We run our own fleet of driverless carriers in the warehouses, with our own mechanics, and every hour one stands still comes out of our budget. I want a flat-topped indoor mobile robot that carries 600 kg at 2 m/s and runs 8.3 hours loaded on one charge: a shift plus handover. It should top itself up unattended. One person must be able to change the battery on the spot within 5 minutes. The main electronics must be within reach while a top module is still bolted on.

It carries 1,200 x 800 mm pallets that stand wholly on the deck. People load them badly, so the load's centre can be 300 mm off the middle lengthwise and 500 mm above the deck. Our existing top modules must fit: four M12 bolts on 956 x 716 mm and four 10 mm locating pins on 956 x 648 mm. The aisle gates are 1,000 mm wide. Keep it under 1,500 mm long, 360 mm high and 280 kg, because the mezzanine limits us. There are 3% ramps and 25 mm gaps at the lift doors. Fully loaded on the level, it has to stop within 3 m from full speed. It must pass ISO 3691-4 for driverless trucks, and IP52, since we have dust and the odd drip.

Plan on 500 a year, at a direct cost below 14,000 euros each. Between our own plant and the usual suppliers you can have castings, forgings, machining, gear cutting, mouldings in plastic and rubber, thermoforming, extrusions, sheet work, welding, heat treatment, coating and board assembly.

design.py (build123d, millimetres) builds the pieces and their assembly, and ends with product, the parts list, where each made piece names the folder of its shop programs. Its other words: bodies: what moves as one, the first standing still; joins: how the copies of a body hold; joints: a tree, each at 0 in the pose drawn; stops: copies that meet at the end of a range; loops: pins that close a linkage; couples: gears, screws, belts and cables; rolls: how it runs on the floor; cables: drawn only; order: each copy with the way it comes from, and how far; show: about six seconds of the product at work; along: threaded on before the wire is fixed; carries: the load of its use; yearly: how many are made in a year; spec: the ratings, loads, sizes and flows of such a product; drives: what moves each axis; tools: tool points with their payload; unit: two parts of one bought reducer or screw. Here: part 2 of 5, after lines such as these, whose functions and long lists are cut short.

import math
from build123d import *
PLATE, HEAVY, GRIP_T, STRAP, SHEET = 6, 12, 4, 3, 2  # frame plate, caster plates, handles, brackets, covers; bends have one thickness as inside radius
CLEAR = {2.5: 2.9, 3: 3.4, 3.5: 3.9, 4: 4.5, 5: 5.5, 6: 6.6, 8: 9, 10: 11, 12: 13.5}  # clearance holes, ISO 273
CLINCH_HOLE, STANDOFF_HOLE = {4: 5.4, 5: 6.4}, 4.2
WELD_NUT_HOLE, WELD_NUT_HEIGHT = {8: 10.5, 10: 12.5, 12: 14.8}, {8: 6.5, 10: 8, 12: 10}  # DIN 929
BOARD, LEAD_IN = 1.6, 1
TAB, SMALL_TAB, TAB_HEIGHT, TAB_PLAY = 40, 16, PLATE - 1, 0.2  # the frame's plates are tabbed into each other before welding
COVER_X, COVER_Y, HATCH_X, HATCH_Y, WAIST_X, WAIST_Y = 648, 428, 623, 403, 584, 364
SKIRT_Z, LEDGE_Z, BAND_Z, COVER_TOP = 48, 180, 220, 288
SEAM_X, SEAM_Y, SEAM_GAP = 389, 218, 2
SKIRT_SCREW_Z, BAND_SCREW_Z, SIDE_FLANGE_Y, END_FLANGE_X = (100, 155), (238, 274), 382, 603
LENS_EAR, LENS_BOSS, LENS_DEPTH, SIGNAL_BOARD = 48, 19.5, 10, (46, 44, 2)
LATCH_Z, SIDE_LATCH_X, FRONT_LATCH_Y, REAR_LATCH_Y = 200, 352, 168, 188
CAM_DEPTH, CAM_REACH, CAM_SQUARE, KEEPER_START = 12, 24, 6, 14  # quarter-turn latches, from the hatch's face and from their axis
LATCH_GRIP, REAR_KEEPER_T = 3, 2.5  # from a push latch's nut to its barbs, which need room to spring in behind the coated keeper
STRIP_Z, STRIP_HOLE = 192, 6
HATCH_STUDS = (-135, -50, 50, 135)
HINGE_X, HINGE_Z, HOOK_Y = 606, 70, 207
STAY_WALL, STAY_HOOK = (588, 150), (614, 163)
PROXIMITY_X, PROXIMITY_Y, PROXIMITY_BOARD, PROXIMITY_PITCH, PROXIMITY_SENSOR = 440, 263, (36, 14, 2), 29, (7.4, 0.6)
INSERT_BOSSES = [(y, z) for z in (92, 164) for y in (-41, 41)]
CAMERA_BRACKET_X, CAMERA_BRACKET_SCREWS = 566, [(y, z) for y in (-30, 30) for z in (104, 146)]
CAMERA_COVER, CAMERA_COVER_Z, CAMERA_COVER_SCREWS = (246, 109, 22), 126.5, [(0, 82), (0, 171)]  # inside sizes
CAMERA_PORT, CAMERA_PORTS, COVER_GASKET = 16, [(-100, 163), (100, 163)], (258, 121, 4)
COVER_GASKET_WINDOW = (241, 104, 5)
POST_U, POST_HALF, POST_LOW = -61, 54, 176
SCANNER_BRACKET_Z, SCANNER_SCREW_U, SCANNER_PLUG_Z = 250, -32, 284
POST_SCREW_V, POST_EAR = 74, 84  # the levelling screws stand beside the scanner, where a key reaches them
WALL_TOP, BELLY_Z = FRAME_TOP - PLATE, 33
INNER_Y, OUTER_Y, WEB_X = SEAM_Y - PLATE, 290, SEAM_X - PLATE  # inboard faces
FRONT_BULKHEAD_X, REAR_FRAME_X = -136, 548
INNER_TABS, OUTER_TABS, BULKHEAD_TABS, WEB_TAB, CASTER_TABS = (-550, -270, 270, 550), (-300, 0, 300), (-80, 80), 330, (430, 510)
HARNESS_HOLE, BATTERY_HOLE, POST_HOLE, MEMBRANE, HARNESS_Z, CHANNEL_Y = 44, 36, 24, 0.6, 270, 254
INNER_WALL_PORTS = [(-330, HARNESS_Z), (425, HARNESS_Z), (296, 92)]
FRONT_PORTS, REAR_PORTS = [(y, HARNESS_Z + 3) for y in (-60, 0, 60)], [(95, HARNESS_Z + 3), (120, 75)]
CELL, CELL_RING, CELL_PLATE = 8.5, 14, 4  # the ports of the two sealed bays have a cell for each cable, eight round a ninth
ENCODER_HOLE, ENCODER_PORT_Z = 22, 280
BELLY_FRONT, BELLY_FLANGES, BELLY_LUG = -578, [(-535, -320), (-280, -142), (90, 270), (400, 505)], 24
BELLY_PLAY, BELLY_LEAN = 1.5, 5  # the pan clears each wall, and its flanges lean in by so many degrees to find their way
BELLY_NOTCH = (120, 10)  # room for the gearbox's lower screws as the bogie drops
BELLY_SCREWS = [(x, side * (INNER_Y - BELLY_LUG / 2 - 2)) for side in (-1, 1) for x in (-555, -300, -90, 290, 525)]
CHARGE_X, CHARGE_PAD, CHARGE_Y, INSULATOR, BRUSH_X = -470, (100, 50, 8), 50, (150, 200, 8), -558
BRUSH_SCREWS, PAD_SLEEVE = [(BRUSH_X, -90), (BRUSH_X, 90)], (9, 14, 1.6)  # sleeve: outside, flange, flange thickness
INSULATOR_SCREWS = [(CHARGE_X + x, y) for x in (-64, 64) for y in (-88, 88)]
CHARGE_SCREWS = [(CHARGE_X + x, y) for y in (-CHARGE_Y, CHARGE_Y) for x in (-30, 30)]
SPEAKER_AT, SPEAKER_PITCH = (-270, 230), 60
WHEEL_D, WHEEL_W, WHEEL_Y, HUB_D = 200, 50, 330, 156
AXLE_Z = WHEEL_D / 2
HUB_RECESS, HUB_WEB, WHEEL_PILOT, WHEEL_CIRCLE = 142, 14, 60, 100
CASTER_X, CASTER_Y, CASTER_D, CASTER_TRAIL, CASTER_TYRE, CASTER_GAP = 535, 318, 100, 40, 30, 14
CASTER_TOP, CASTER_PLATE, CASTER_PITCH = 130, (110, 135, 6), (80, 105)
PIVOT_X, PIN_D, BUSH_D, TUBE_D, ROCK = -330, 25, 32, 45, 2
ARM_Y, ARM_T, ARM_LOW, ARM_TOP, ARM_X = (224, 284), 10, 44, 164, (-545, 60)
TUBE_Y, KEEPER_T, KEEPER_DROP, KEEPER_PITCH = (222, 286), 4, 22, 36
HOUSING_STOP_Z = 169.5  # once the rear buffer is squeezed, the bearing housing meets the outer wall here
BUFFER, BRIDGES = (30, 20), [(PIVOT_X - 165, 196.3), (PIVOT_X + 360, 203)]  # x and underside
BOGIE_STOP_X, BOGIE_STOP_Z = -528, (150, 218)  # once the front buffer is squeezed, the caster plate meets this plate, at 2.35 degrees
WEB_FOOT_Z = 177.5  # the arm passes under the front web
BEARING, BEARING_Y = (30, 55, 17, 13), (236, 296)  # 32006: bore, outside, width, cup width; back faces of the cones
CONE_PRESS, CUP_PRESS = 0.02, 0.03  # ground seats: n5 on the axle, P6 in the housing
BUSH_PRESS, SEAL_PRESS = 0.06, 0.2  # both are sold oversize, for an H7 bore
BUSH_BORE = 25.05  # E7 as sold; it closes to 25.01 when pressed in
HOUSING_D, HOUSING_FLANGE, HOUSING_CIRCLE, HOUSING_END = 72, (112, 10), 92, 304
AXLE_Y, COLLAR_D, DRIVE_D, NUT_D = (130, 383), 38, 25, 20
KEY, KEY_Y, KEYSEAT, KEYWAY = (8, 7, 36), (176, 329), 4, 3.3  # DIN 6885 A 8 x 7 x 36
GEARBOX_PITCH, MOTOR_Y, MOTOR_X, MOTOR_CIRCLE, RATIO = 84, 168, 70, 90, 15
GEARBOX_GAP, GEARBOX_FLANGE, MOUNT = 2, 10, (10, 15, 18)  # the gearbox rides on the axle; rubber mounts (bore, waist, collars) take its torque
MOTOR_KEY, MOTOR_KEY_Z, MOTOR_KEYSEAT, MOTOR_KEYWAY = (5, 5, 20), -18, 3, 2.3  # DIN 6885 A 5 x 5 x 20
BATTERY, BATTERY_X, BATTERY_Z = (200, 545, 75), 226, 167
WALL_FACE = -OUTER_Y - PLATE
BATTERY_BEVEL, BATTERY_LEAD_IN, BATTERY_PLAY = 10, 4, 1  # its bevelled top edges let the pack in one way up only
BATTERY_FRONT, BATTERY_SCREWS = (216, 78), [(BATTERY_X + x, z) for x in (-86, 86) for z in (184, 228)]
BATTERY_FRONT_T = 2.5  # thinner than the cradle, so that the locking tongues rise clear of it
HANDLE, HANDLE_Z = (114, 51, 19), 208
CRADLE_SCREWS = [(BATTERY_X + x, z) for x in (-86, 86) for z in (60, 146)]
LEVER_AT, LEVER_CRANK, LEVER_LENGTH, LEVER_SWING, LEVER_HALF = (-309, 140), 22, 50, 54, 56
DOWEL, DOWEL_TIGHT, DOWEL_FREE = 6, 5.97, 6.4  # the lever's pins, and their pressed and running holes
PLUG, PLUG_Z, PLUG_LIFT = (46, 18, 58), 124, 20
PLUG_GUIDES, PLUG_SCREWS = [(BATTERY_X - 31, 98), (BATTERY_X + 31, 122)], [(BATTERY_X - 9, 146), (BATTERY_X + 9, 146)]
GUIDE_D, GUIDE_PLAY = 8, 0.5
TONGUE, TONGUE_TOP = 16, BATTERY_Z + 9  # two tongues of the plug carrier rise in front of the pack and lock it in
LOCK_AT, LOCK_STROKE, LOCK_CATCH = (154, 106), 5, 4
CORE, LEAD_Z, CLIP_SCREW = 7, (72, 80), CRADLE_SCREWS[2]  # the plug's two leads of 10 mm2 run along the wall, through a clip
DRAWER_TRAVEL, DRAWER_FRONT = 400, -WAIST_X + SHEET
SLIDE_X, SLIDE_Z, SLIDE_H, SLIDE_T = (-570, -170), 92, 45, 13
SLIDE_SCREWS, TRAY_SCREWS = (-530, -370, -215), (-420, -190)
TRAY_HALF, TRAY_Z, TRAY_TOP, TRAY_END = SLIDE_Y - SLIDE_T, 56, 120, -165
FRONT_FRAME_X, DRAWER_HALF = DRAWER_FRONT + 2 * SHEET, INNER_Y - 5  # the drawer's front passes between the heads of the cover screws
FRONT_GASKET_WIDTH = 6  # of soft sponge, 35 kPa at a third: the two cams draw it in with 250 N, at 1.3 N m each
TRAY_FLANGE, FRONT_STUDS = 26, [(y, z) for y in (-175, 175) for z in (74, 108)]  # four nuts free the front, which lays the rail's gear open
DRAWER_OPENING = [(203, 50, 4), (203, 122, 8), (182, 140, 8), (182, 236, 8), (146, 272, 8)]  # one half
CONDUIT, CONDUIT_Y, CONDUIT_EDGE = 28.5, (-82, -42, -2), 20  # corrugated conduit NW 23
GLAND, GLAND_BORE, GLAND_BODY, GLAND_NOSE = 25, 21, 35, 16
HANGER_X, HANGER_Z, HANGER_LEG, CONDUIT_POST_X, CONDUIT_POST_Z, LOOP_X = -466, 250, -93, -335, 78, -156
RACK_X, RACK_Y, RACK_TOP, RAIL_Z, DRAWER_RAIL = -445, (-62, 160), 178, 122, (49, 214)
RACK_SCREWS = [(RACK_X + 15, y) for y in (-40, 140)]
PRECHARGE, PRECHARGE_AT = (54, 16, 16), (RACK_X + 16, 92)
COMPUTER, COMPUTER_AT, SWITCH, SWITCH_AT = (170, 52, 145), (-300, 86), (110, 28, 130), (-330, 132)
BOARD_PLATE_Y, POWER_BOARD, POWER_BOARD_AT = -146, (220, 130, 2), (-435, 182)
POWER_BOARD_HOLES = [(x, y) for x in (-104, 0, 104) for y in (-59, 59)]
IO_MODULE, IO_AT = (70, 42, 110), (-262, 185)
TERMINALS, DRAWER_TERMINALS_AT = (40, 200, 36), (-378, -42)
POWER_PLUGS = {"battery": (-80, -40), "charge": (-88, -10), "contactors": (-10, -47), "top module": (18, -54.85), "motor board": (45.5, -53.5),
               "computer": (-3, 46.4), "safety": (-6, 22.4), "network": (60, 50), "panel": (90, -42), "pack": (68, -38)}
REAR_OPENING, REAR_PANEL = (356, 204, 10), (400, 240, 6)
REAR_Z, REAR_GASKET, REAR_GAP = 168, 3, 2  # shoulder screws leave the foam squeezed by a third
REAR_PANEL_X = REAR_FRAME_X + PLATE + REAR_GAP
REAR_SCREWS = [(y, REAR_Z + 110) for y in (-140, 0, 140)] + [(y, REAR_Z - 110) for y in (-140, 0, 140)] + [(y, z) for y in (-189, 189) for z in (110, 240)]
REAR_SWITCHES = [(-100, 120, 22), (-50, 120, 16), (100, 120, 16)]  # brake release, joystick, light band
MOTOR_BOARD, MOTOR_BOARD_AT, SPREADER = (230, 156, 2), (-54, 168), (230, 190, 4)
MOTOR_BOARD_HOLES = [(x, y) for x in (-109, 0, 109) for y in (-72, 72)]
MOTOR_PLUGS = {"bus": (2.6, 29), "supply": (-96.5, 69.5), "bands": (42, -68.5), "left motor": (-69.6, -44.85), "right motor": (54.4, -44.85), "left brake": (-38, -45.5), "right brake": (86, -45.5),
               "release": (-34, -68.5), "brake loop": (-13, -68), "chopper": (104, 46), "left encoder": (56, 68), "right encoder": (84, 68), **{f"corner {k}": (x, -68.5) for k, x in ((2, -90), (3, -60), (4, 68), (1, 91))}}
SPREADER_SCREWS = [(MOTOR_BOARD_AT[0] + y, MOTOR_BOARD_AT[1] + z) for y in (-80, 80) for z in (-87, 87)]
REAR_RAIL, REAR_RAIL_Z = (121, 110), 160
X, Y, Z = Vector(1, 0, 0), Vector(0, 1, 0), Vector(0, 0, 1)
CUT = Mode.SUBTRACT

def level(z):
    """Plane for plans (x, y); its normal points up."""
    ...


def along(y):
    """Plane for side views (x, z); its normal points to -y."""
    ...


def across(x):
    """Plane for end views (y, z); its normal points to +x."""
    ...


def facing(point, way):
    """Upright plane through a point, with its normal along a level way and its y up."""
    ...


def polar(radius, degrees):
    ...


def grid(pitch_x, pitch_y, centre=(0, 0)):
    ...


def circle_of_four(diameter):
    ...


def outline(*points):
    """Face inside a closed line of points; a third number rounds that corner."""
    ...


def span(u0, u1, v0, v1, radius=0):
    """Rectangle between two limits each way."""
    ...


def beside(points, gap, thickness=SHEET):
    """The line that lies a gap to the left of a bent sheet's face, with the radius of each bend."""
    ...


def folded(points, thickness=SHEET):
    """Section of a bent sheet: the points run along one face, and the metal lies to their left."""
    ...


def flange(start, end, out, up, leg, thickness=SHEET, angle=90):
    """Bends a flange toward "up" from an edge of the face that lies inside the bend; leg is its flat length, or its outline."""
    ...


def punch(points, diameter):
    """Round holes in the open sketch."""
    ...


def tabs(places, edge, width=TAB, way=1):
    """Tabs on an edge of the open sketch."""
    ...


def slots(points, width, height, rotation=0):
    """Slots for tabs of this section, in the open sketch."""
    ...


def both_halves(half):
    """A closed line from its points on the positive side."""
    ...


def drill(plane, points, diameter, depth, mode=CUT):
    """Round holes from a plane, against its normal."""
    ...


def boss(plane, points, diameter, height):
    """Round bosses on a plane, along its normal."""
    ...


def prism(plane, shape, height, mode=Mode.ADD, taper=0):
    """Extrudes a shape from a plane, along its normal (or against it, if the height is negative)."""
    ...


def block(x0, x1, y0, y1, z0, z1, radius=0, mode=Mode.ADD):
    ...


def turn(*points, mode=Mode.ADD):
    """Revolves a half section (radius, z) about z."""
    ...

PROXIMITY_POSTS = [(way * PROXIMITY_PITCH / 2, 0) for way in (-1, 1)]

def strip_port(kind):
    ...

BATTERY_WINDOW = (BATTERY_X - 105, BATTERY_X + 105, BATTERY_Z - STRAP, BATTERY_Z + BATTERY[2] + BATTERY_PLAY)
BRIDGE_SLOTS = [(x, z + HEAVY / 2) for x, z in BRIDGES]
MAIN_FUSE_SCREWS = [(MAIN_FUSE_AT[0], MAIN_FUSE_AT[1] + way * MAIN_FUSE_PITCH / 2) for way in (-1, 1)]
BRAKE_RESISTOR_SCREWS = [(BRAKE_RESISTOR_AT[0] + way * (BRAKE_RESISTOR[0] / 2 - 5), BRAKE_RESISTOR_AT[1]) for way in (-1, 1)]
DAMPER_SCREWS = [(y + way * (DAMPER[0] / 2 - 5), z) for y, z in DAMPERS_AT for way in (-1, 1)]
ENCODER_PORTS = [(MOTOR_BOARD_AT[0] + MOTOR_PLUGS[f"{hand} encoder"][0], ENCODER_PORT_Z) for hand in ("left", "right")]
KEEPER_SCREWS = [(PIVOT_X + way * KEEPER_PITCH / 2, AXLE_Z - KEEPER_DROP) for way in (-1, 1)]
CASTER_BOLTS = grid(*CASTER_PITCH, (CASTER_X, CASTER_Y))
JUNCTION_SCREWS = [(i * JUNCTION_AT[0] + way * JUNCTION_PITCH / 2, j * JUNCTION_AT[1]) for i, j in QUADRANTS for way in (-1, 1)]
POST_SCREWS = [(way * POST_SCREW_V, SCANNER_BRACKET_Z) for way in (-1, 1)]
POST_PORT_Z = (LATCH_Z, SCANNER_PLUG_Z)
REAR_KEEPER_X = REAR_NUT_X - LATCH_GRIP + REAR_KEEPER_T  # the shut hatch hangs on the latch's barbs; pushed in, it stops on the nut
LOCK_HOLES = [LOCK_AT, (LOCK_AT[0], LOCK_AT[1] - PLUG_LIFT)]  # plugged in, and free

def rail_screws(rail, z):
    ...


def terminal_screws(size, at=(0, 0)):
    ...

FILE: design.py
def make_inner_wall():
    tab, waist = HATCH_X - 5, WAIST_X - 3  # the rear hatch can be pushed in past its catch
    end = [(572, BELLY_Z, 3), (572, SKIRT_Z + 6, 3), (tab - 8, SKIRT_Z + 6, 3), (tab, HINGE_Z, 3), (tab, LEDGE_Z - 6, 3), (waist, LEDGE_Z - 6, 3), (waist, BAND_Z + 6, 3), (tab, BAND_Z + 6, 3), (tab, WALL_TOP, 3)]
    with BuildPart() as wall:
        with BuildSketch(along(0)):
            add(outline(*both_halves(end)))
            tabs(INNER_TABS, WALL_TOP)
            slots(BRIDGE_SLOTS, SMALL_TAB, HEAVY)
            slots([(x, CASTER_TOP + HEAVY / 2) for x in CASTER_TABS], TAB, HEAVY)
            slots([(x, BELLY_Z + SHEET) for x, y in BELLY_SCREWS if y > 0], SMALL_TAB, 2 * PLATE - TAB_PLAY)
            add(span(-61, 61, 0, 174, 10), mode=CUT)  # gearbox
            add(span(-123, 88, 238, 330, 10), mode=CUT)  # connector well
            add(span(*BATTERY_WINDOW, 3), mode=CUT)
            punch([(PIVOT_X, AXLE_Z)], PIN_D)
            punch(INNER_WALL_PORTS, HARNESS_HOLE)
            punch([(x, SLIDE_Z) for x in SLIDE_SCREWS], 4)
            punch([(HINGE_X, HINGE_Z)], 5)
            punch([STAY_WALL], 6)
            punch([(way * END_FLANGE_X, z) for way in (-1, 1) for z in SKIRT_SCREW_Z + BAND_SCREW_Z], CLEAR[5])
        extrude(amount=PLATE / 2, both=True)
    return wall.part


def battery_section(side_play=0, top_play=0):
    """The upper part of the pack's section, about its middle."""
    half, top = BATTERY[0] / 2 + side_play, BATTERY_Z + BATTERY[2] + top_play
    return [(half, top - BATTERY_BEVEL), (half - BATTERY_BEVEL, top)]


def battery_mouth():
    """The cradle passes through its foot. Above that it is narrower than the cradle, so that it leads the pack in, and holds it down."""
    wide, step = BATTERY_WINDOW[1] - BATTERY_X, BATTERY_Z + 27
    upper = battery_section(BATTERY_PLAY / 2, BATTERY_PLAY)
    return Pos(BATTERY_X, 0) * outline(*both_halves([(wide, BATTERY_Z - 7, 3), (wide, step, 2), (upper[0][0], step, 2), *upper]))


def outer_wall(left):
    with BuildPart() as wall:
        with BuildSketch(along(0)):
            add(span(-WEB_X, WEB_X, SKIRT_Z, WALL_TOP))
            tabs(OUTER_TABS, WALL_TOP)
            slots(BRIDGE_SLOTS[1:], SMALL_TAB, HEAVY)
            add(span(-68, 68, 0, HOUSING_STOP_Z, 20), mode=CUT)  # bearing housing
            add(span(-90, 70, 226, 282, 10), mode=CUT)
            punch([(PIVOT_X, AXLE_Z)], PIN_D)
            punch(KEEPER_SCREWS, 6)
            if left:
                add(battery_mouth(), mode=CUT)
                punch(MAIN_FUSE_SCREWS, 4)
                punch(CRADLE_SCREWS + PLUG_GUIDES, 5)
                punch(LOCK_HOLES, 8)
                punch(INNER_WALL_PORTS[:1], HARNESS_HOLE)
                punch(INNER_WALL_PORTS[2:], BATTERY_HOLE)
            else:
                punch(grid(SPEAKER_PITCH, SPEAKER_PITCH, SPEAKER_AT), 4)
                punch([SPEAKER_AT], 30)
                add(span(130, 330, 100, 250, 20), mode=CUT)
        extrude(amount=PLATE / 2, both=True)
    return wall.part


def make_left_outer_wall():
    return outer_wall(True)


def make_right_outer_wall():
    return outer_wall(False)


def make_bogie_stop():
    """Continues an outer wall ahead of the web, and carries the front buffer's bridge."""
    low, high = BOGIE_STOP_Z
    with BuildPart() as stop:
        with BuildSketch(along(0)):
            add(outline((-SEAM_X, low), (-SEAM_X, high), (BOGIE_STOP_X, high, 6), (BOGIE_STOP_X, low, 3)))
            slots(BRIDGE_SLOTS[:1], SMALL_TAB, HEAVY)
        extrude(amount=PLATE / 2, both=True)
    return stop.part


def bulkhead_blank():
    """Stands between the inner walls, clear of the belly pan's bends."""
    return outline((-INNER_Y + 5, BELLY_Z + 3), (INNER_Y - 5, BELLY_Z + 3), (INNER_Y, BELLY_Z + 8), (INNER_Y, WALL_TOP), (-INNER_Y, WALL_TOP), (-INNER_Y, BELLY_Z + 8))


def make_front_bulkhead():
    with BuildPart() as bulkhead:
        with BuildSketch(across(0)):
            add(bulkhead_blank())
            tabs(BULKHEAD_TABS, WALL_TOP)
            punch(FRONT_PORTS, HARNESS_HOLE)
        extrude(amount=PLATE)
    return bulkhead.part


def make_rear_bulkhead():
    with BuildPart() as bulkhead:
        with BuildSketch(across(0)):
            add(bulkhead_blank())
            tabs(BULKHEAD_TABS, WALL_TOP)
            punch(REAR_PORTS, HARNESS_HOLE)
            punch(ENCODER_PORTS, ENCODER_HOLE)
            punch(SPREADER_SCREWS, 5)
            punch(rail_screws(REAR_RAIL, REAR_RAIL_Z) + DAMPER_SCREWS, 4)
        extrude(amount=PLATE)
    return bulkhead.part


def make_front_frame():
    """The drawer shuts on its gasket, and the drawer's latches catch behind it."""
    with BuildPart() as frame:
        with BuildSketch(across(0)):
            add(bulkhead_blank())
            tabs(BULKHEAD_TABS, WALL_TOP)
            add(outline(*both_halves(DRAWER_OPENING)), mode=CUT)
        extrude(amount=PLATE)
    return frame.part


def make_conduit_hanger():
    """Holds the fixed ends of the drawer's three conduits."""
    left, right, low, high = CONDUIT_Y[0] - CONDUIT_EDGE, CONDUIT_Y[-1] + CONDUIT_EDGE, HANGER_Z - CONDUIT_EDGE, HANGER_Z + CONDUIT_EDGE
    leg = HANGER_LEG + SMALL_TAB / 2 + 3
    with BuildPart() as hanger:
        with BuildSketch(across(0)):
            add(outline((left - 2, low, 4), (right, low, 4), (right, high, 4), (leg, high, 4), (leg, WALL_TOP), (left - 2, WALL_TOP)))
            tabs([HANGER_LEG], WALL_TOP, SMALL_TAB)
            punch([(y, HANGER_Z) for y in CONDUIT_Y], GLAND + 0.3)
        extrude(amount=PLATE)
    return hanger.part


def make_rear_frame():
    with BuildPart() as frame:
        with BuildSketch(across(0)):
            add(bulkhead_blank())
            tabs(BULKHEAD_TABS, WALL_TOP)
            with Locations((0, REAR_Z)):
                RectangleRounded(*REAR_OPENING, mode=CUT)
            punch(REAR_SCREWS, 4)
        extrude(amount=PLATE)
    return frame.part


def corner_web(front):
    """Closes a side compartment and carries the corner covers; the side hatch rests on its shoulder."""
    edge, waist, low = HATCH_Y - 5, WAIST_Y - SHEET, SKIRT_Z + 4
    foot = [(SEAM_Y, WEB_FOOT_Z), (OUTER_Y, WEB_FOOT_Z, 3), (OUTER_Y, low)] if front else [(SEAM_Y, low)]
    with BuildPart() as web:
        with BuildSketch(across(0)):
            add(outline(*foot, (edge, low, 3), (edge, LEDGE_Z - SHEET, 3), (waist, LEDGE_Z - SHEET), (waist, BAND_Z + 6, 3), (edge, BAND_Z + 6, 3), (edge, WALL_TOP, 3), (SEAM_Y, WALL_TOP)))
            punch([(CHANNEL_Y, HARNESS_Z)], HARNESS_HOLE)
            tabs([WEB_TAB], WALL_TOP)
            slots([(WAIST_Y - CAM_DEPTH + PLATE / 2, LATCH_Z)], PLATE, SMALL_TAB)
            punch([(SIDE_FLANGE_Y, z) for z in SKIRT_SCREW_Z + BAND_SCREW_Z], CLEAR[5])
            if not front:
                punch(BRAKE_RESISTOR_SCREWS, 4)
        extrude(amount=PLATE / 2, both=True)
    return web.part


def make_front_web():
    return corner_web(True)


def make_rear_web():
    return corner_web(False)


def make_corner_post():
    """Hangs across a corner's diagonal and carries a scanner or an antenna."""
    with BuildPart() as post:
        with BuildSketch(across(POST_U)):
            low, high = SCANNER_BRACKET_Z - 20, SCANNER_BRACKET_Z + 20
            add(outline(*both_halves([(POST_HALF, POST_LOW, 3), (POST_HALF, low, 3), (POST_EAR, low, 4), (POST_EAR, high, 4), (POST_HALF, high, 3), (POST_HALF, WALL_TOP)])))
            tabs([0], WALL_TOP)
            punch(POST_SCREWS, 5)
            punch([(0, POST_PORT_Z[0])], 16.3)
            punch([(0, POST_PORT_Z[1])], POST_HOLE)
        extrude(amount=-PLATE)
    return post.part


def caster_plate(root, inboard, on_frame=False):
    """Reaches from the frame or the bogie over a caster; its corner is cut back for the skirt to pass."""
    end, side = CASTER_X + CASTER_PLATE[0] / 2 + 2, CASTER_Y + CASTER_PLATE[1] / 2 + 2
    with BuildPart() as plate:
        with BuildSketch():
            add(outline((root, inboard), (-ARM_X[0], inboard), (end, 250, 6), (end, side, 10), (474, side, 10), (root, 300)))
            punch(CASTER_BOLTS, 10)
            if on_frame:
                tabs(CASTER_TABS, inboard, way=-1)
                punch(JUNCTION_SCREWS[:2], 16)  # for the driver
        extrude(amount=HEAVY / 2, both=True)
    return plate.part


def make_rear_caster_plate():
    return caster_plate(SEAM_X, SEAM_Y, on_frame=True)


def make_buffer_bridge():
    with BuildPart() as bridge:
        with BuildSketch():
            Rectangle(40, OUTER_Y - SEAM_Y)
            for way in (-1, 1):
                tabs([0], way * (OUTER_Y - SEAM_Y) / 2, SMALL_TAB, way)
            punch([(0, 0)], 8)
        extrude(amount=HEAVY)
    return bridge.part


def make_side_keeper():
    """The latch's cam turns in behind it; y runs from the latch's axis to the web."""
    reach = WEB_X - SIDE_LATCH_X
    with BuildPart() as keeper:
        with BuildSketch():
            add(outline((-16, KEEPER_START, 4), (16, KEEPER_START, 4), (16, reach), (-16, reach)))
            tabs([0], reach, SMALL_TAB)
        extrude(amount=PLATE / 2, both=True)
    return keeper.part


def make_rear_keeper():
    """Stands on the rear panel, and comes away with it. The upright slot lets the latch in as the hatch swings shut."""
    with BuildPart() as keeper:
        with BuildSketch(Plane.XZ):
            add(folded([(16, 0), (-28, 0), (-28, REAR_PANEL_X + SHEET - REAR_KEEPER_X)], REAR_KEEPER_T))
        extrude(amount=18, both=True)
        with BuildSketch():
            SlotCenterToCenter(8, 19.4, rotation=90)
        extrude(amount=-REAR_KEEPER_T, mode=CUT)
    return keeper.part


def make_belly_pan():
    half, top = INNER_Y - BELLY_PLAY - 2 * SHEET, BELLY_Z + SHEET
    with BuildPart() as pan:
        with BuildSketch(level(BELLY_Z)):
            add(span(BELLY_FRONT, REAR_FRAME_X + PLATE, -half, half))
            with Locations((0, -half), (0, half)):
                RectangleRounded(BELLY_NOTCH[0], 2 * BELLY_NOTCH[1], 6, mode=CUT)
            with Locations((CHARGE_X, 0)):
                RectangleRounded(CHARGE_PAD[0] + 12, 2 * CHARGE_Y + CHARGE_PAD[1] + 12, 6, mode=CUT)
            punch(INSULATOR_SCREWS, CLEAR[3.5])
            punch(BRUSH_SCREWS, CLINCH_HOLE[4])
            punch(BELLY_SCREWS, CLEAR[6])
        extrude(amount=SHEET)
        for side in (-1, 1):
            for x0, x1 in BELLY_FLANGES:
                flange((x0, side * half, top), (x1, side * half, top), Y * side, Z, 24, angle=90 + BELLY_LEAN)
    return pan.part


def make_belly_lug():
    with BuildPart() as lug:
        with BuildSketch():
            half = BELLY_LUG / 2
            add(outline((-half, half + 2), (-half, -half, 4), (half, -half, 4), (half, half + 2)))
            tabs([0], half + 2, SMALL_TAB)
            punch([(0, 0)], 5)
        extrude(amount=PLATE)
    return lug.part


def make_charge_insulator():
    with BuildPart() as insulator:
        with BuildSketch():
            with Locations((CHARGE_X, 0)):
                RectangleRounded(*INSULATOR[:2], 8)
            punch(INSULATOR_SCREWS, 2.7)
            punch(CHARGE_SCREWS, PAD_SLEEVE[0] + 0.5)
        extrude(amount=INSULATOR[2])
    return insulator.part


def make_charging_pad():
    with BuildPart() as pad:
        with BuildSketch():
            RectangleRounded(*CHARGE_PAD[:2], 8)
            punch([(x - CHARGE_X, 0) for x, _ in CHARGE_SCREWS[:2]], 6)
        extrude(amount=-CHARGE_PAD[2])
    return pad.part


# ---------------------------------------------------------------- bogie

ARM_ROOT = 430  # the caster plate begins here, clear of the caster's swing
GEARBOX_SCREWS = grid(GEARBOX_PITCH, GEARBOX_PITCH)


def arm_plate(screws, stock):
    """Stock: what is left in the housing's seat, to be bored out in line after welding."""
    shelf = CASTER_TOP + HEAVY
    with BuildPart() as plate:
        with BuildSketch(along(0)):
            add(outline((ARM_X[1], ARM_LOW, 14), (ARM_X[1], ARM_TOP), (ARM_X[0], ARM_TOP), (ARM_X[0], shelf), (-ARM_ROOT, shelf), (-ARM_ROOT, 118, 6), (PIVOT_X - 40, 62, 60), (-60, ARM_LOW, 60)))
            punch([(PIVOT_X, AXLE_Z)], TUBE_D + 0.4)
            punch([(0, AXLE_Z)], HOUSING_D - 2 * stock)
            punch([(x, AXLE_Z + z) for x, z in screws], 8)
            with Locations((PIVOT_X / 2 - 10, AXLE_Z + 8)):
                SlotCenterToCenter(80, 32, mode=CUT)
        extrude(amount=ARM_T / 2, both=True)
    return plate.part


def make_inner_arm_plate(stock=0):
    return arm_plate(GEARBOX_SCREWS, stock)


def make_outer_arm_plate(stock=0):
    return arm_plate(circle_of_four(HOUSING_CIRCLE), stock)


def make_arm_strip():
    """Closes the arm on top and meets the buffers; it is narrower than the arm, to leave land for the welds."""
    half = (ARM_Y[1] - ARM_Y[0]) / 2 - 5
    with BuildPart() as strip:
        with BuildSketch(level(ARM_TOP)):
            add(span(*ARM_X, -half, half, 3))
        extrude(amount=PLATE)
    return strip.part


def make_front_caster_plate():
    return caster_plate(ARM_ROOT, ARM_Y[0])


def make_pivot_tube():
    bore, outside = BUSH_D / 2, TUBE_D / 2
    with BuildPart() as tube:
        turn((bore, TUBE_Y[0]), (outside, TUBE_Y[0]), (outside, TUBE_Y[1]), (bore, TUBE_Y[1]))
        chamfer(tube.edges().filter_by(GeomType.CIRCLE), LEAD_IN)
    return tube.part


PIN_Y, PIN_PLAY, PIN_SLOT = (INNER_Y + 0.5, OUTER_Y + PLATE + 11), 0.04, 4
SLOT_Y, SLOT_R = (OUTER_Y + PLATE - 0.2, OUTER_Y + PLATE + KEEPER_T + 0.3), 0.5


def make_pivot_pin():
    """The keeper plate lies in its cross slot, and keeps it from sliding and turning."""
    radius = (PIN_D - PIN_PLAY) / 2
    with BuildPart() as pin:
        turn((0, PIN_Y[0]), (radius, PIN_Y[0]), (radius, PIN_Y[1]), (0, PIN_Y[1]))
        chamfer(pin.edges().filter_by(GeomType.CIRCLE), LEAD_IN)
        prism(along(PIN_D), span(PIN_D / 2 - PIN_SLOT, PIN_D, *SLOT_Y, SLOT_R), 2 * PIN_D, CUT)
    return pin.part


def make_pin_keeper():
    with BuildPart() as keeper:
        with BuildSketch():
            add(span(-KEEPER_PITCH / 2 - 11, KEEPER_PITCH / 2 + 11, -KEEPER_DROP - 11, -PIN_D / 2 + PIN_SLOT - 0.2, 3))
            punch([(way * KEEPER_PITCH / 2, -KEEPER_DROP) for way in (-1, 1)], CLEAR[6])
        extrude(amount=KEEPER_T)
    return keeper.part


# ---------------------------------------------------------------- axle and wheel; z runs outboard along the axle

WHEEL_FACES = (WHEEL_Y - WHEEL_W / 2, WHEEL_Y + WHEEL_W / 2)
WEB_FACES = (WHEEL_Y - HUB_WEB / 2, WHEEL_Y + HUB_WEB / 2)
CUP_SEATS = (BEARING_Y[0] + BEARING[2], BEARING_Y[1] - BEARING[2])
CARRIER_FLANGE = (124, 16)
LOCK_THREAD, AXLE_TAP = (226, BEARING_Y[0]), (16, 21)


def housing_outside():
    body, rim, face = HOUSING_D / 2 - 0.03, HOUSING_FLANGE[0] / 2, ARM_Y[1]
    return [(body - 1, ARM_Y[0]), (body, ARM_Y[0] + 1), (body, face), (rim - 0.5, face), (rim, face + 0.5), (rim, face + HOUSING_FLANGE[1] - 0.5), (rim - 0.5, face + HOUSING_FLANGE[1]), (body - 2, face + HOUSING_FLANGE[1]), (body - 2, HOUSING_END - 1), (body - 3, HOUSING_END)]


def housing_bore():
    seat, shoulder = (BEARING[1] - CUP_PRESS) / 2, 24
    return [(seat + 1, ARM_Y[0]), (seat, ARM_Y[0] + 1), (seat, CUP_SEATS[0]), (shoulder, CUP_SEATS[0]), (shoulder, CUP_SEATS[1]), (seat, CUP_SEATS[1]), (seat, HOUSING_END - 1), (seat + 1, HOUSING_END)]


def make_bearing_housing():
    with BuildPart() as housing:
        turn(*housing_outside(), *housing_bore()[::-1])
        drill(level(HOUSING_END), circle_of_four(HOUSING_CIRCLE), CLEAR[8], HOUSING_END - ARM_Y[1])
    return housing.part


def axle_profile():
    """From the gearbox end: keyed drive, M30 x 1.5, bearing seats, seal collar, keyed wheel seat, M20 x 1.5."""
    drive, seat, collar, wheel, nut = DRIVE_D / 2 - 0.02, (BEARING[0] + CONE_PRESS) / 2, COLLAR_D / 2, BEARING[0] / 2 - 0.02, NUT_D / 2
    seat_end = WHEEL_FACES[1] - 2
    return [(drive - 1, AXLE_Y[0]), (drive, AXLE_Y[0] + 1), (drive, LOCK_THREAD[0]), (seat - 1.2, LOCK_THREAD[0]), (seat, LOCK_THREAD[0] + 1.2), (seat, BEARING_Y[1]),
            (collar - 0.5, BEARING_Y[1]), (collar, BEARING_Y[1] + 0.5), (collar, WHEEL_FACES[0] - 0.7), (collar - 0.7, WHEEL_FACES[0]), (wheel, WHEEL_FACES[0]),
            (wheel, seat_end - 1), (wheel - 1, seat_end), (nut, seat_end), (nut, AXLE_Y[1] - 1.2), (nut - 1.2, AXLE_Y[1])]


def make_axle():
    with BuildPart() as axle:
        turn((0, AXLE_Y[0]), *axle_profile(), (0, AXLE_Y[1]))
        for z, diameter in zip(KEY_Y, (DRIVE_D, BEARING[0])):
            with BuildSketch(across(diameter / 2 - KEYSEAT)), Locations((0, z)):
                SlotOverall(KEY[2], KEY[0], rotation=90)
            extrude(amount=5, mode=CUT)
        drill(level(AXLE_Y[0] + AXLE_TAP[0]), [(0, 0)], 8, AXLE_TAP[0])
        drill(level(AXLE_Y[0] + AXLE_TAP[1]), [(0, 0)], 6.8, AXLE_TAP[1])
    return axle.part


def carrier_outside():
    rim, back, pilot = CARRIER_FLANGE[0] / 2, WEB_FACES[0] - CARRIER_FLANGE[1], WHEEL_PILOT / 2 - 0.03
    return [(24, WHEEL_FACES[0]), (24, back), (rim - 1, back), (rim, back + 1), (rim, WEB_FACES[0] - 1), (rim - 1, WEB_FACES[0]), (pilot, WEB_FACES[0]), (pilot, WHEEL_FACES[1] - 2), (pilot - 2, WHEEL_FACES[1])]


def carrier_bore():
    bore = BEARING[0] / 2
    return [(bore + 1, WHEEL_FACES[0]), (bore, WHEEL_FACES[0] + 1), (bore, WHEEL_FACES[1] - 0.5), (bore + 0.5, WHEEL_FACES[1])]


def make_wheel_carrier():
    with BuildPart() as carrier:
        turn(*carrier_outside(), *carrier_bore()[::-1])
        block(0, BEARING[0] / 2 + KEYWAY, -KEY[0] / 2, KEY[0] / 2, *WHEEL_FACES, mode=CUT)
        drill(level(WEB_FACES[0]), WHEEL_SCREWS, 12, CARRIER_FLANGE[1])
    return carrier.part


WHEEL_SCREWS = [polar(WHEEL_CIRCLE / 2, 90 * k) for k in range(4)]


def hub_face():
    """Half of the hub's section, from the bore to the rim's edge; z from the wheel's middle."""
    bore, recess, half = WHEEL_PILOT / 2, HUB_RECESS / 2, WHEEL_W / 2
    return [(bore, HUB_WEB / 2 - 1), (bore + 1, HUB_WEB / 2), (recess - 4, HUB_WEB / 2), (recess - 1, HUB_WEB / 2 + 3), (recess, half), (HUB_D / 2, half)]


def make_wheel_hub():
    with BuildPart() as hub:
        turn(*hub_face(), *[(r, -z) for r, z in hub_face()[::-1]])
        drill(level(HUB_WEB / 2), WHEEL_SCREWS, CLEAR[12], HUB_WEB)
    return hub.part


def make_tread():
    """Slightly crowned, for draft."""
    half, top = WHEEL_W / 2, WHEEL_D / 2
    with BuildPart() as tread:
        turn((HUB_D / 2, -half), (top - 0.3, -half, 3), (top, 0), (top - 0.3, half, 3), (HUB_D / 2, half))
    return tread.part


# ---------------------------------------------------------------- battery cradle and lever

CRADLE_FACE = WALL_FACE - STRAP
CARRIER_FACE = CRADLE_FACE - STRAP
BATTERY_FACE = WALL_FACE - BATTERY_FRONT_T
CRANK_AT = (LEVER_AT[0] - polar(LEVER_CRANK, LEVER_SWING / 2)[0], LEVER_AT[1] + polar(LEVER_CRANK, LEVER_SWING / 2)[1])
CHEEK_HALF = LEVER_HALF - GRIP_T - 1


def make_battery_cradle():
    half, tail, nose = BATTERY[0] / 2 + 1 - STRAP, WALL_FACE + BATTERY[1] + 4, WALL_FACE + STRAP
    with BuildPart() as cradle:
        with BuildSketch(level(BATTERY_Z - STRAP)):
            add(span(BATTERY_X - half, BATTERY_X + half, nose, tail))
            for y in (-110, 90):
                with Locations((BATTERY_X, y)):
                    RectangleRounded(130, 160, 20, mode=CUT)
        extrude(amount=STRAP)
        for way in (-1, 1):
            flange((BATTERY_X + way * half, nose + 6, BATTERY_Z), (BATTERY_X + way * half, tail, BATTERY_Z), X * way, Z, 20, STRAP)
        flange((BATTERY_X - half, nose, BATTERY_Z - STRAP), (BATTERY_X + half, nose, BATTERY_Z - STRAP), -Y, -Z, BATTERY_Z - 2 * STRAP - SKIRT_Z - 2, STRAP)
        face = along(CRADLE_FACE)
        drill(face, CRADLE_SCREWS + PLUG_GUIDES, CLEAR[5], STRAP)
        drill(face, LOCK_HOLES, 5.8, STRAP)
        drill(face, INNER_WALL_PORTS[2:], BATTERY_HOLE + 8, STRAP)  # clears the grommet
    return cradle.part


def make_lever_lug():
    with BuildPart() as lug:
        with BuildSketch(across(0)):
            add(outline((CRADLE_FACE, LEVER_AT[1] - 12), (CRADLE_FACE, LEVER_AT[1] + 12), (LEVER_AT[0] - 10, LEVER_AT[1] + 12, 8), (LEVER_AT[0] - 10, LEVER_AT[1] - 12, 8)))
            punch([LEVER_AT], DOWEL_TIGHT)
        extrude(amount=PLATE / 2, both=True)
    return lug.part


def make_battery_lever():
    """Its pivot is the x axis, and its arms point to -y."""
    with BuildPart() as lever:
        with BuildSketch():
            add(folded([(-LEVER_HALF, 7), (-LEVER_HALF, -LEVER_LENGTH), (LEVER_HALF, -LEVER_LENGTH), (LEVER_HALF, 7)], GRIP_T))
        extrude(amount=7, both=True)
        fillet(lever.edges().filter_by(Axis.X).group_by(Axis.Y)[-1], 6)
        drill(across(LEVER_HALF), [(0, 0)], DOWEL_FREE, 2 * LEVER_HALF)
        drill(across(LEVER_HALF), [(-LEVER_CRANK, 0)], DOWEL_TIGHT, 2 * LEVER_HALF)
    return lever.part

def make_plug_carrier():
    """Slides on two shoulder screws; the lever's pins run in the slots of its cheeks."""
    half, low, top = CHEEK_HALF - 2 * STRAP, LOCK_AT[1] - 18, CRANK_AT[1] + 9
    with BuildPart() as carrier:
        with BuildSketch(along(CRADLE_FACE)):
            tongues = both_halves([(half, TONGUE_TOP, 4), (half - TONGUE, TONGUE_TOP, 4), (half - TONGUE, top, 3)])
            add(outline((LOCK_AT[0] - 14, low, 5), (BATTERY_X + half, low, 5), *[(BATTERY_X + x, *rest) for x, *rest in tongues], (BATTERY_X - half, low + 34, 3), (LOCK_AT[0] - 14, low + 34, 5)))
            with Locations(*[(x, z + PLUG_LIFT / 2) for x, z in PLUG_GUIDES]):
                SlotCenterToCenter(PLUG_LIFT, GUIDE_D + GUIDE_PLAY, rotation=90, mode=CUT)
            punch(PLUG_SCREWS, 3)
            punch([LOCK_AT], WELD_NUT_HOLE[10])
        extrude(amount=STRAP)
        for way in (-1, 1):
            flange((BATTERY_X + way * half, CARRIER_FACE, top - 18), (BATTERY_X + way * half, CARRIER_FACE, top), X * way, -Y, 36, STRAP)
        with BuildSketch(across(BATTERY_X)), Locations((CRANK_AT[0] - 1.2, CRANK_AT[1])):
            SlotCenterToCenter(5, DOWEL_FREE)
        extrude(amount=CHEEK_HALF, both=True, mode=CUT)
    return carrier.part


def make_battery_front():
    with BuildPart() as front:
        with BuildSketch(along(WALL_FACE)):
            add(span(BATTERY_X - BATTERY_FRONT[0] / 2, BATTERY_X + BATTERY_FRONT[0] / 2, BATTERY_Z + 1, BATTERY_Z + 1 + BATTERY_FRONT[1], 3))
            add(span(BATTERY_X - 28, BATTERY_X + 28, 150, 202, 2), mode=CUT)
            punch(BATTERY_SCREWS, CLEAR[5])
        extrude(amount=BATTERY_FRONT_T)
    return front.part


def make_battery_handle():
    half, out = HANDLE[0] / 2, BATTERY_FACE - HANDLE[1]
    with BuildPart() as handle:
        with BuildSketch(level(HANDLE_Z)):
            add(folded([(BATTERY_X - half, BATTERY_FACE), (BATTERY_X - half, out), (BATTERY_X + half, out), (BATTERY_X + half, BATTERY_FACE)], GRIP_T))
        extrude(amount=HANDLE[2])
    return handle.part


# ---------------------------------------------------------------- drawer and rear compartment

TRAY_FLOOR = TRAY_Z + SHEET
COMPUTER_SCREWS = grid(COMPUTER[0] - 30, 30, COMPUTER_AT)
SWITCH_SCREWS = [(SWITCH_AT[0] + x, SWITCH_AT[1]) for x in (-40, 40)]
DRAWER_TERMINAL_SCREWS = terminal_screws(TERMINALS, DRAWER_TERMINALS_AT)
IO_SCREWS = [(IO_AT[0], IO_AT[1] + z) for z in (-40, 40)]
PRECHARGE_SCREWS = [(PRECHARGE_AT[0], PRECHARGE_AT[1] + way * (PRECHARGE[0] / 2 - 5)) for way in (-1, 1)]


def make_drawer_tray():
    """Its sides end in two flanges for the front's studs."""
    nose, inside = DRAWER_FRONT + 3 * SHEET, TRAY_HALF - SHEET
    with BuildPart() as tray:
        with BuildSketch(across(nose)):
            add(folded([(-TRAY_HALF, TRAY_TOP), (-TRAY_HALF, TRAY_Z), (TRAY_HALF, TRAY_Z), (TRAY_HALF, TRAY_TOP)]))
        extrude(amount=TRAY_END - nose)
        for side in (-1, 1):
            flange((nose, side * inside, TRAY_FLOOR + 2 * SHEET), (nose, side * inside, TRAY_TOP), -X, Y * -side, TRAY_FLANGE)
        drill(across(DRAWER_FRONT + 2 * SHEET), FRONT_STUDS, CLEAR[5], SHEET)
        with BuildSketch(level(TRAY_Z)):
            with Locations((-275, -12)), GridLocations(1, 11, 1, 11):
                SlotOverall(90, 5)
        extrude(amount=SHEET, mode=CUT)
        drill(level(TRAY_FLOOR), COMPUTER_SCREWS + SWITCH_SCREWS + RACK_SCREWS, CLEAR[4], SHEET)
        drill(level(TRAY_FLOOR), DRAWER_TERMINAL_SCREWS, CLINCH_HOLE[4], SHEET)
        drill(along(-TRAY_HALF), [(x, SLIDE_Z) for x in TRAY_SCREWS], CLEAR[4], 2 * TRAY_HALF)
    return tray.part


def make_drawer_front():
    with BuildPart() as front:
        with BuildSketch(across(DRAWER_FRONT)):
            add(outline(*both_halves([(DRAWER_HALF, SKIRT_Z - 6, 4), (DRAWER_HALF, 243, 10), (150, COVER_TOP - 4, 10)])))
            for side in (-1, 1):
                add(span(side * 84 - 36, side * 84 + 36, 75, 178, 5), mode=CUT)
            punch([(side * FRONT_LATCH_Y, LATCH_Z) for side in (-1, 1)], 16.3)
            punch([(y, LATCH_Z + 6) for y in HATCH_STUDS], CLEAR[4])
            punch(FRONT_STUDS, 4)
            punch(INSERT_BOSSES, CLEAR[3])
            punch(CAMERA_BRACKET_SCREWS + CAMERA_COVER_SCREWS, STANDOFF_HOLE)
            punch([strip_port("front")], STRIP_HOLE)
        extrude(amount=SHEET)
    return front.part


def front_gasket_edge():
    """One half of the line that runs a gasket's width outside the drawer's opening."""
    opening = [(0, DRAWER_OPENING[0][1]), *DRAWER_OPENING, (0, DRAWER_OPENING[-1][1])]
    return beside(opening, -FRONT_GASKET_WIDTH)[1:-1]


def make_front_gasket():
    with BuildPart() as gasket:
        with BuildSketch():
            add(outline(*both_halves(front_gasket_edge())))
            add(outline(*both_halves(DRAWER_OPENING)), mode=CUT)
        extrude(amount=REAR_GASKET)
    return gasket.part


COVER_DEPTH = CAMERA_COVER[2] - 2 * SHEET + SHEET / 3  # its rim presses a third into the gasket


def make_camera_cover():
    """A channel with two ends welded in: a tight pan that closes the cameras' openings from behind."""
    half = CAMERA_COVER[1] / 2
    with BuildPart() as cover:
        with BuildSketch(Plane.YZ):
            add(folded([(-half, -COVER_DEPTH), (-half, 0), (half, 0), (half, -COVER_DEPTH)]))
        extrude(amount=CAMERA_COVER[0] / 2 + SHEET, both=True)
        drill(level(SHEET), [(u, z - CAMERA_COVER_Z) for u, z in CAMERA_COVER_SCREWS], CLEAR[3], SHEET)
        drill(level(SHEET), [(u, z - CAMERA_COVER_Z) for u, z in CAMERA_PORTS], CAMERA_PORT, SHEET)
    return cover.part


def make_camera_cover_end():
    with BuildPart() as end:
        with BuildSketch(Plane.YZ):
            add(outline(*both_halves([(CAMERA_COVER[1] / 2, -COVER_DEPTH), (CAMERA_COVER[1] / 2, 0, SHEET)])))
        extrude(amount=SHEET / 2, both=True)
    return end.part


def make_camera_gasket():
    with BuildPart() as gasket:
        with BuildSketch():
            RectangleRounded(*COVER_GASKET)
            RectangleRounded(*COVER_GASKET_WINDOW, mode=CUT)
        extrude(amount=SHEET)
    return gasket.part


def make_slide_spacer():
    with BuildPart() as spacer:
        with BuildSketch(along(0)):
            add(span(*SLIDE_X, -SLIDE_H / 2, SLIDE_H / 2, 3))
            punch([(x, 0) for x in SLIDE_SCREWS], 6)
        extrude(amount=PLATE)
    return spacer.part


def make_conduit_post():
    """Holds the ends of the three conduits that go with the drawer."""
    with BuildPart() as post:
        with BuildSketch(across(0)):
            left, right, top = CONDUIT_Y[0] - CONDUIT_EDGE, CONDUIT_Y[-1] + CONDUIT_EDGE, CONDUIT_POST_Z + CONDUIT_EDGE
            add(outline((left, TRAY_FLOOR), (right, TRAY_FLOOR), (right, top, 4), (left, top, 4)))
            punch([(y, CONDUIT_POST_Z) for y in CONDUIT_Y], GLAND + 0.3)
        extrude(amount=STRAP)
    return post.part


def make_rail_rack():
    """Carries the rail behind the hatch; cables are tied to the holes in its top."""
    with BuildPart() as rack:
        with BuildSketch(along(RACK_Y[1])):
            add(folded([(RACK_X + 45, RACK_TOP), (RACK_X, RACK_TOP), (RACK_X, TRAY_FLOOR), (RACK_X + 26, TRAY_FLOOR)]))
        extrude(amount=RACK_Y[1] - RACK_Y[0])
        drill(across(RACK_X + SHEET), rail_screws(DRAWER_RAIL, RAIL_Z), CLINCH_HOLE[4], SHEET)
        drill(level(TRAY_FLOOR + SHEET), RACK_SCREWS, CLINCH_HOLE[4], SHEET)
        drill(level(RACK_TOP), PRECHARGE_SCREWS, CLINCH_HOLE[4], SHEET)
        drill(level(RACK_TOP), [(RACK_X + 34, RACK_Y[0] + 12 + 18 * k) for k in range(12)], 4.5, SHEET)
    return rack.part


def power_board_plane(height=0):
    """The power board's parts face the middle of the drawer."""
    return facing((POWER_BOARD_AT[0], BOARD_PLATE_Y + height, POWER_BOARD_AT[1]), Y)


def make_board_plate():
    with BuildPart() as plate:
        with BuildSketch(along(BOARD_PLATE_Y)):
            add(outline((-552, TRAY_FLOOR), (-215, TRAY_FLOOR), (-215, 254, 6), (-552, 254, 6)))
            with Locations((TRAY_SCREWS[0], SLIDE_Z), (-310, SLIDE_Z), (-505, SLIDE_Z)):
                RectangleRounded(60, 30, 8, mode=CUT)
            punch([(POWER_BOARD_AT[0] + x, POWER_BOARD_AT[1] + z) for x, z in POWER_BOARD_HOLES], STANDOFF_HOLE)
            punch(IO_SCREWS, CLEAR[4])
        extrude(amount=SHEET)
    return plate.part


def circuit_board(size, holes, diameter, pegs=()):
    """Pegs: the holes that locate plugs, as (x, y, diameter)."""
    with BuildPart() as board:
        with BuildSketch():
            RectangleRounded(*size)
            punch(holes, diameter)
            for x, y, peg in pegs:
                punch([(x, y)], peg)
        extrude(amount=BOARD)
    return board.part


def mega_fit_pegs(x, y, columns):
    return [(x + way * (6.17 + 2.35 * (columns - 1)), y - 3.18, 3) for way in (-1, 1)]


def make_power_board():
    return circuit_board(POWER_BOARD, POWER_BOARD_HOLES, 3.2, mega_fit_pegs(*POWER_PLUGS["top module"], 1))


def make_motor_board():
    return circuit_board(MOTOR_BOARD, MOTOR_BOARD_HOLES, 3.2, [peg for name, columns in (("left motor", 3), ("right motor", 3), ("chopper", 1)) for peg in mega_fit_pegs(*MOTOR_PLUGS[name], columns)])


def make_signal_board():
    return circuit_board(SIGNAL_BOARD, [(-LENS_BOSS, 0), (LENS_BOSS, 0)], 2.7)


def make_proximity_board():
    return circuit_board(PROXIMITY_BOARD, PROXIMITY_POSTS, 2.7)


def make_heat_spreader():
    with BuildPart() as spreader:
        with BuildSketch():
            RectangleRounded(*SPREADER[:2], 4)
            punch(MOTOR_BOARD_HOLES, STANDOFF_HOLE)
            punch([(y - MOTOR_BOARD_AT[0], z - MOTOR_BOARD_AT[1]) for y, z in SPREADER_SCREWS], CLEAR[5])
        extrude(amount=SPREADER[2])
    return spreader.part


def make_rear_gasket():
    with BuildPart() as gasket:
        with BuildSketch(), Locations((0, REAR_Z)):
            RectangleRounded(*REAR_PANEL)
            RectangleRounded(*REAR_OPENING, mode=CUT)
        extrude(amount=REAR_GASKET)
        drill(level(REAR_GASKET), REAR_SCREWS, CLEAR[5], REAR_GASKET)
    return gasket.part


def make_rear_panel():
    """The three top screws are only loosened: the panel slides down off them, and then comes straight out between the hinge pins."""
    with BuildPart() as panel:
        with BuildSketch():
            with Locations((0, REAR_Z)):
                RectangleRounded(*REAR_PANEL)
            with Locations(*[(y, z + 8) for y, z in REAR_SCREWS[:3]]):
                SlotCenterToCenter(16, CLEAR[5], rotation=90, mode=CUT)
            punch(REAR_SCREWS[3:], CLEAR[5])
            for y, z, thread in REAR_SWITCHES:
                punch([(y, z)], thread + 0.3)
        extrude(amount=SHEET)
    return panel.part


# ---------------------------------------------------------------- standard parts; a screw's shank points to -z

# head diameter, head height, key
BUTTON = {3: (5.7, 1.65, 2), 4: (7.6, 2.2, 2.5), 5: (9.5, 2.75, 3), 6: (10.5, 3.3, 4), 8: (14, 4.4, 5)}
CAP = {3: (5.5, 3, 2.5), 5: (8.5, 5, 4), 6: (10, 6, 5), 8: (13, 8, 6), 12: (18, 12, 10)}


def shank(d, length):
    return [(0, -length), (d / 2 - 0.35, -length), (d / 2, -length + 0.35), (d / 2, 0)]


def hexagon(z, flats, height, mode=Mode.ADD):
    prism(level(z), outline(*[polar(flats / math.sqrt(3), 60 * k) for k in range(6)]), height, mode)


def button_screw(d, length):
    head, high, key = BUTTON[d]
    with BuildPart() as screw:
        turn(*shank(d, length), (head / 2, 0), (head / 2, 0.2 * high), (0.37 * head, 0.72 * high), (0.22 * head, high), (0, high))
        hexagon(high, key, -0.6 * high, CUT)
    return screw.part


def cap_screw(d, length):
    head, high, key = CAP[d]
    with BuildPart() as screw:
        turn(*shank(d, length), (head / 2, 0), (head / 2, 0.9 * high), (0.45 * head, high), (0, high))
        hexagon(high, key, -0.55 * high, CUT)
    return screw.part


def pan_screw(d, length, head, high, pointed=False):
    with BuildPart() as screw:
        turn(*([(0, -length), (0.1 * d, -length), (d / 2, -length + 0.8 * d), (d / 2, 0)] if pointed else shank(d, length)), (head / 2, 0), (head / 2, 0.5 * high), (0.3 * head, high), (0, high))
    return screw.part


def make_well_cover_screw():
    with BuildPart() as screw:
        turn(*shank(3, 10)[:3], (1.5, -1.86), (3.36, 0), (0, 0))
        hexagon(0, 2, -1.1, CUT)
    return screw.part


def make_caster_bolt():
    with BuildPart() as bolt:
        turn(*shank(10, 16), (0, 0))
        hexagon(0, 16, 6.4)
    return bolt.part


def ring(bore, outside, z0, z1, mode=Mode.ADD):
    turn((bore / 2, z0), (outside / 2, z0), (outside / 2, z1), (bore / 2, z1), mode=mode)


def plain_ring(bore, outside, height):
    with BuildPart() as part:
        ring(bore, outside, 0, height)
    return part.part


def hex_nut(d, flats, height):
    with BuildPart() as nut:
        hexagon(0, flats, height)
        ring(0, d, 0, height, CUT)
    return nut.part


def nylon_nut(d, flats, hexagon_height, height):
    with BuildPart() as nut:
        add(hex_nut(d, flats, hexagon_height))
        turn((d / 2, hexagon_height), (0.47 * flats, hexagon_height), (0.4 * flats, height), (d / 2, height))
    return nut.part


def weld_nut(d):
    with BuildPart() as nut:
        add(hex_nut(d, {8: 14, 10: 17, 12: 19}[d], WELD_NUT_HEIGHT[d]))
        ring(d, WELD_NUT_HOLE[d] - 0.1, -0.8, 0)
    return nut.part


def make_pad_sleeve():
    """The screw draws cable lug, sleeve and pad together, metal on metal."""
    outside, rim, high = PAD_SLEEVE
    with BuildPart() as sleeve:
        ring(6.4, rim, 0, high)
        ring(6.4, outside, -INSULATOR[2], 0)
    return sleeve.part


def clinch_nut(d):
    with BuildPart() as nut:
        ring(d, {4: 7.9, 5: 8.7}[d], 0, 2)
        ring(d, CLINCH_HOLE[d], -0.9, 0)
    return nut.part


def pin(d, length):
    with BuildPart() as part:
        turn((0, 0), (d / 2 - 0.5, 0), (d / 2, 0.5), (d / 2, length - 0.5), (d / 2 - 0.5, length), (0, length))
    return part.part


def shoulder_screw(d, shoulder, thread_d, thread_length, rim=2, high=3, key=3):
    """The origin is where the shoulder seats."""
    with BuildPart() as screw:
        turn(*shank(thread_d, thread_length), (d / 2, 0), (d / 2, shoulder), (d / 2 + rim, shoulder), (d / 2 + rim, shoulder + high), (0, shoulder + high))
        hexagon(shoulder + high, key, 1 - high, CUT)
    return screw.part


def make_grommet(diameter=HARNESS_HOLE, plate=PLATE, membrane=0):
    """A grommet in its hole. A membrane closes round the one cable that is pushed through it."""
    hole, half, lip = diameter / 2, plate / 2, diameter / 2 + min(3, diameter / 8)
    with BuildPart() as grommet:
        turn((hole - 2, -half - 1.5), (lip, -half - 1.5), (lip, -half), (hole, -half), (hole, half), (lip, half), (lip, half + 1.5), (hole - 2, half + 1.5))
        if membrane:
            ring(0, diameter, -membrane / 2, membrane / 2)
    return grommet.part


def cell(k):
    """One of a cable entry's eight outer cells, or the ninth in its middle."""
    return polar(CELL_RING * (k < 8), 45 * k)


def make_cable_entry():
    """Each cell has a membrane of its own, and stays shut until a cable is pushed through it."""
    with BuildPart() as entry:
        add(make_grommet(membrane=CELL_PLATE))
        drill(level(CELL_PLATE / 2), [cell(k) for k in range(9)], CELL, CELL_PLATE - MEMBRANE)
    return entry.part


def make_lead_clip():
    """Stands on its screw hole; its two eyes lie along x."""
    reach, eyes = STRAP + PLUG[1] / 2, [z - CLIP_SCREW[1] for z in LEAD_Z]
    with BuildPart() as clip:
        block(-6, 6, -6, eyes[0], 0, SHEET, 2)
        prism(across(-6), outline((eyes[0] - 5.5, 0), (eyes[1] + 5.5, 0), (eyes[1] + 5.5, reach + 5.5, 5), (eyes[0] - 5.5, reach + 5.5, 5)), 12)
        drill(across(6), [(y, reach) for y in eyes], CORE, 12)
        drill(level(SHEET), [(0, 0)], CLEAR[5], SHEET)
    return clip.part


def make_gearbox_mount():
    bore, waist, collar = (d / 2 for d in MOUNT)
    far = GEARBOX_GAP + GEARBOX_FLANGE
    with BuildPart() as mount:
        turn((bore, 0), (collar, 0), (collar, GEARBOX_GAP), (waist, GEARBOX_GAP), (waist, far), (collar, far), (collar, far + GEARBOX_GAP), (bore, far + GEARBOX_GAP))
    return mount.part


def make_gland():
    bore, body, mouth = GLAND_BORE / 2, GLAND_BODY / 2, CONDUIT / 2 + 0.1
    with BuildPart() as gland:
        turn((bore, -12), (GLAND / 2, -12), (GLAND / 2, 0), (body, 0), (body, GLAND_NOSE), (mouth, GLAND_NOSE), (mouth, 3), (bore, 3))
    return gland.part


def make_key(width, height, length):
    with BuildPart() as key:
        with BuildSketch(across(0)):
            SlotOverall(length, width, rotation=90)
        extrude(amount=height)
    return key.part


def make_bearing_cone():
    """Inner ring with its rollers, standing on its back face."""
    bore, _, width, _ = BEARING
    with BuildPart() as cone:
        turn((bore / 2, 0, 1), (22, 0), (22, 2), (25.6, 3), (22.6, width - 1), (18, width), (bore / 2, width))
    return cone.part


def make_bearing_cup():
    _, outside, width, cup = BEARING
    with BuildPart() as ring_part:
        turn((25.45, width - cup), (outside / 2, width - cup), (outside / 2, width, 1), (22.45, width))
    return ring_part.part


def make_lock_nut():
    with BuildPart() as nut:
        turn((15, 0), (19, 0), (22.5, 2), (22.5, 7), (15, 7))
        with BuildSketch(), PolarLocations(22.5, 4):
            Rectangle(4, 5)
        extrude(amount=7, mode=CUT)
    return nut.part


def make_shaft_seal():
    outside = (BEARING[1] + SEAL_PRESS) / 2
    with BuildPart() as seal:
        turn((outside, 0), (outside, 7), (20, 7), (COLLAR_D / 2, 2), (COLLAR_D / 2, 1), (21, 1), (22, 5), (25.5, 5), (25.5, 0))
    return seal.part


def make_pivot_bush():
    outside = (BUSH_D + BUSH_PRESS) / 2
    with BuildPart() as bush:
        turn((BUSH_BORE / 2, -3.5), (20, -3.5), (20, 0), (outside, 0), (outside, 21), (outside - 0.5, 21.5), (BUSH_BORE / 2, 21.5))
    return bush.part


def make_buffer():
    with BuildPart() as buffer:
        turn(*shank(8, 12), (BUFFER[0] / 2, 0), (BUFFER[0] / 2, BUFFER[1]), (0, BUFFER[1]))
    return buffer.part


# ---------------------------------------------------------------- bought drive, in the axle's frame; the motor lies along x

GEARBOX_Y, MOTOR_SHAFT = (AXLE_Y[0] - 4, ARM_Y[0] - GEARBOX_GAP), 14
MOTOR_STACK = {"stator": (0, 108), "brake": (108, 140), "encoder": (140, 162), "safety encoder": (162, 186)}


def motor_plane(x):
    return Plane((x, 0, MOTOR_Y), x_dir=Y, z_dir=X)


def make_gearbox_case():
    with BuildPart() as case:
        ring(0, 100, GEARBOX_Y[0], GEARBOX_Y[1] - GEARBOX_FLANGE)
        block(-52, 52, -52, 52, GEARBOX_Y[1] - GEARBOX_FLANGE, GEARBOX_Y[1], 8)
        boss(motor_plane(0), [(0, 0)], 66, MOTOR_X - 8)
        prism(motor_plane(MOTOR_X), span(-40, 40, -40, 40, 8), -8)
        ring(0, 40.1, *GEARBOX_Y, CUT)
        ring(0, 90, GEARBOX_Y[0] + 12, GEARBOX_Y[1] - 20, CUT)
        drill(motor_plane(MOTOR_X), [(0, 0)], 30.1, MOTOR_X)
        drill(motor_plane(MOTOR_X), [(0, 0)], 50, 4)
        drill(motor_plane(MOTOR_X - 9.9), [(0, 0)], 42.1, 9.2)
        drill(motor_plane(MOTOR_X), circle_of_four(MOTOR_CIRCLE), 5, 8)
        drill(level(GEARBOX_Y[1]), GEARBOX_SCREWS, MOUNT[1], GEARBOX_FLANGE)
    return case.part


def make_gearbox_output():
    """Hollow shaft with its crown wheel."""
    with BuildPart() as output:
        ring(DRIVE_D, 40, GEARBOX_Y[0] + 2, LOCK_THREAD[0])
        ring(40, 86, MOTOR_Y + 16, MOTOR_Y + 28)
        block(0, DRIVE_D / 2 + KEYWAY, -KEY[0] / 2, KEY[0] / 2, GEARBOX_Y[0], LOCK_THREAD[0], mode=CUT)
    return output.part


def make_gearbox_input():
    """Pinion with its bearing, and the keyed sleeve for the motor's shaft."""
    with BuildPart() as pinion:
        turn((0, -46), (11, -46), (15, -32), (15, -19), (21, -19), (21, -10), (15, -10), (15, -6), (MOTOR_SHAFT / 2, -6), (MOTOR_SHAFT / 2, -30), (0, -30))
        block(0, MOTOR_SHAFT / 2 + MOTOR_KEYWAY, -MOTOR_KEY[0] / 2, MOTOR_KEY[0] / 2, -30, -6, mode=CUT)
    return pinion.part
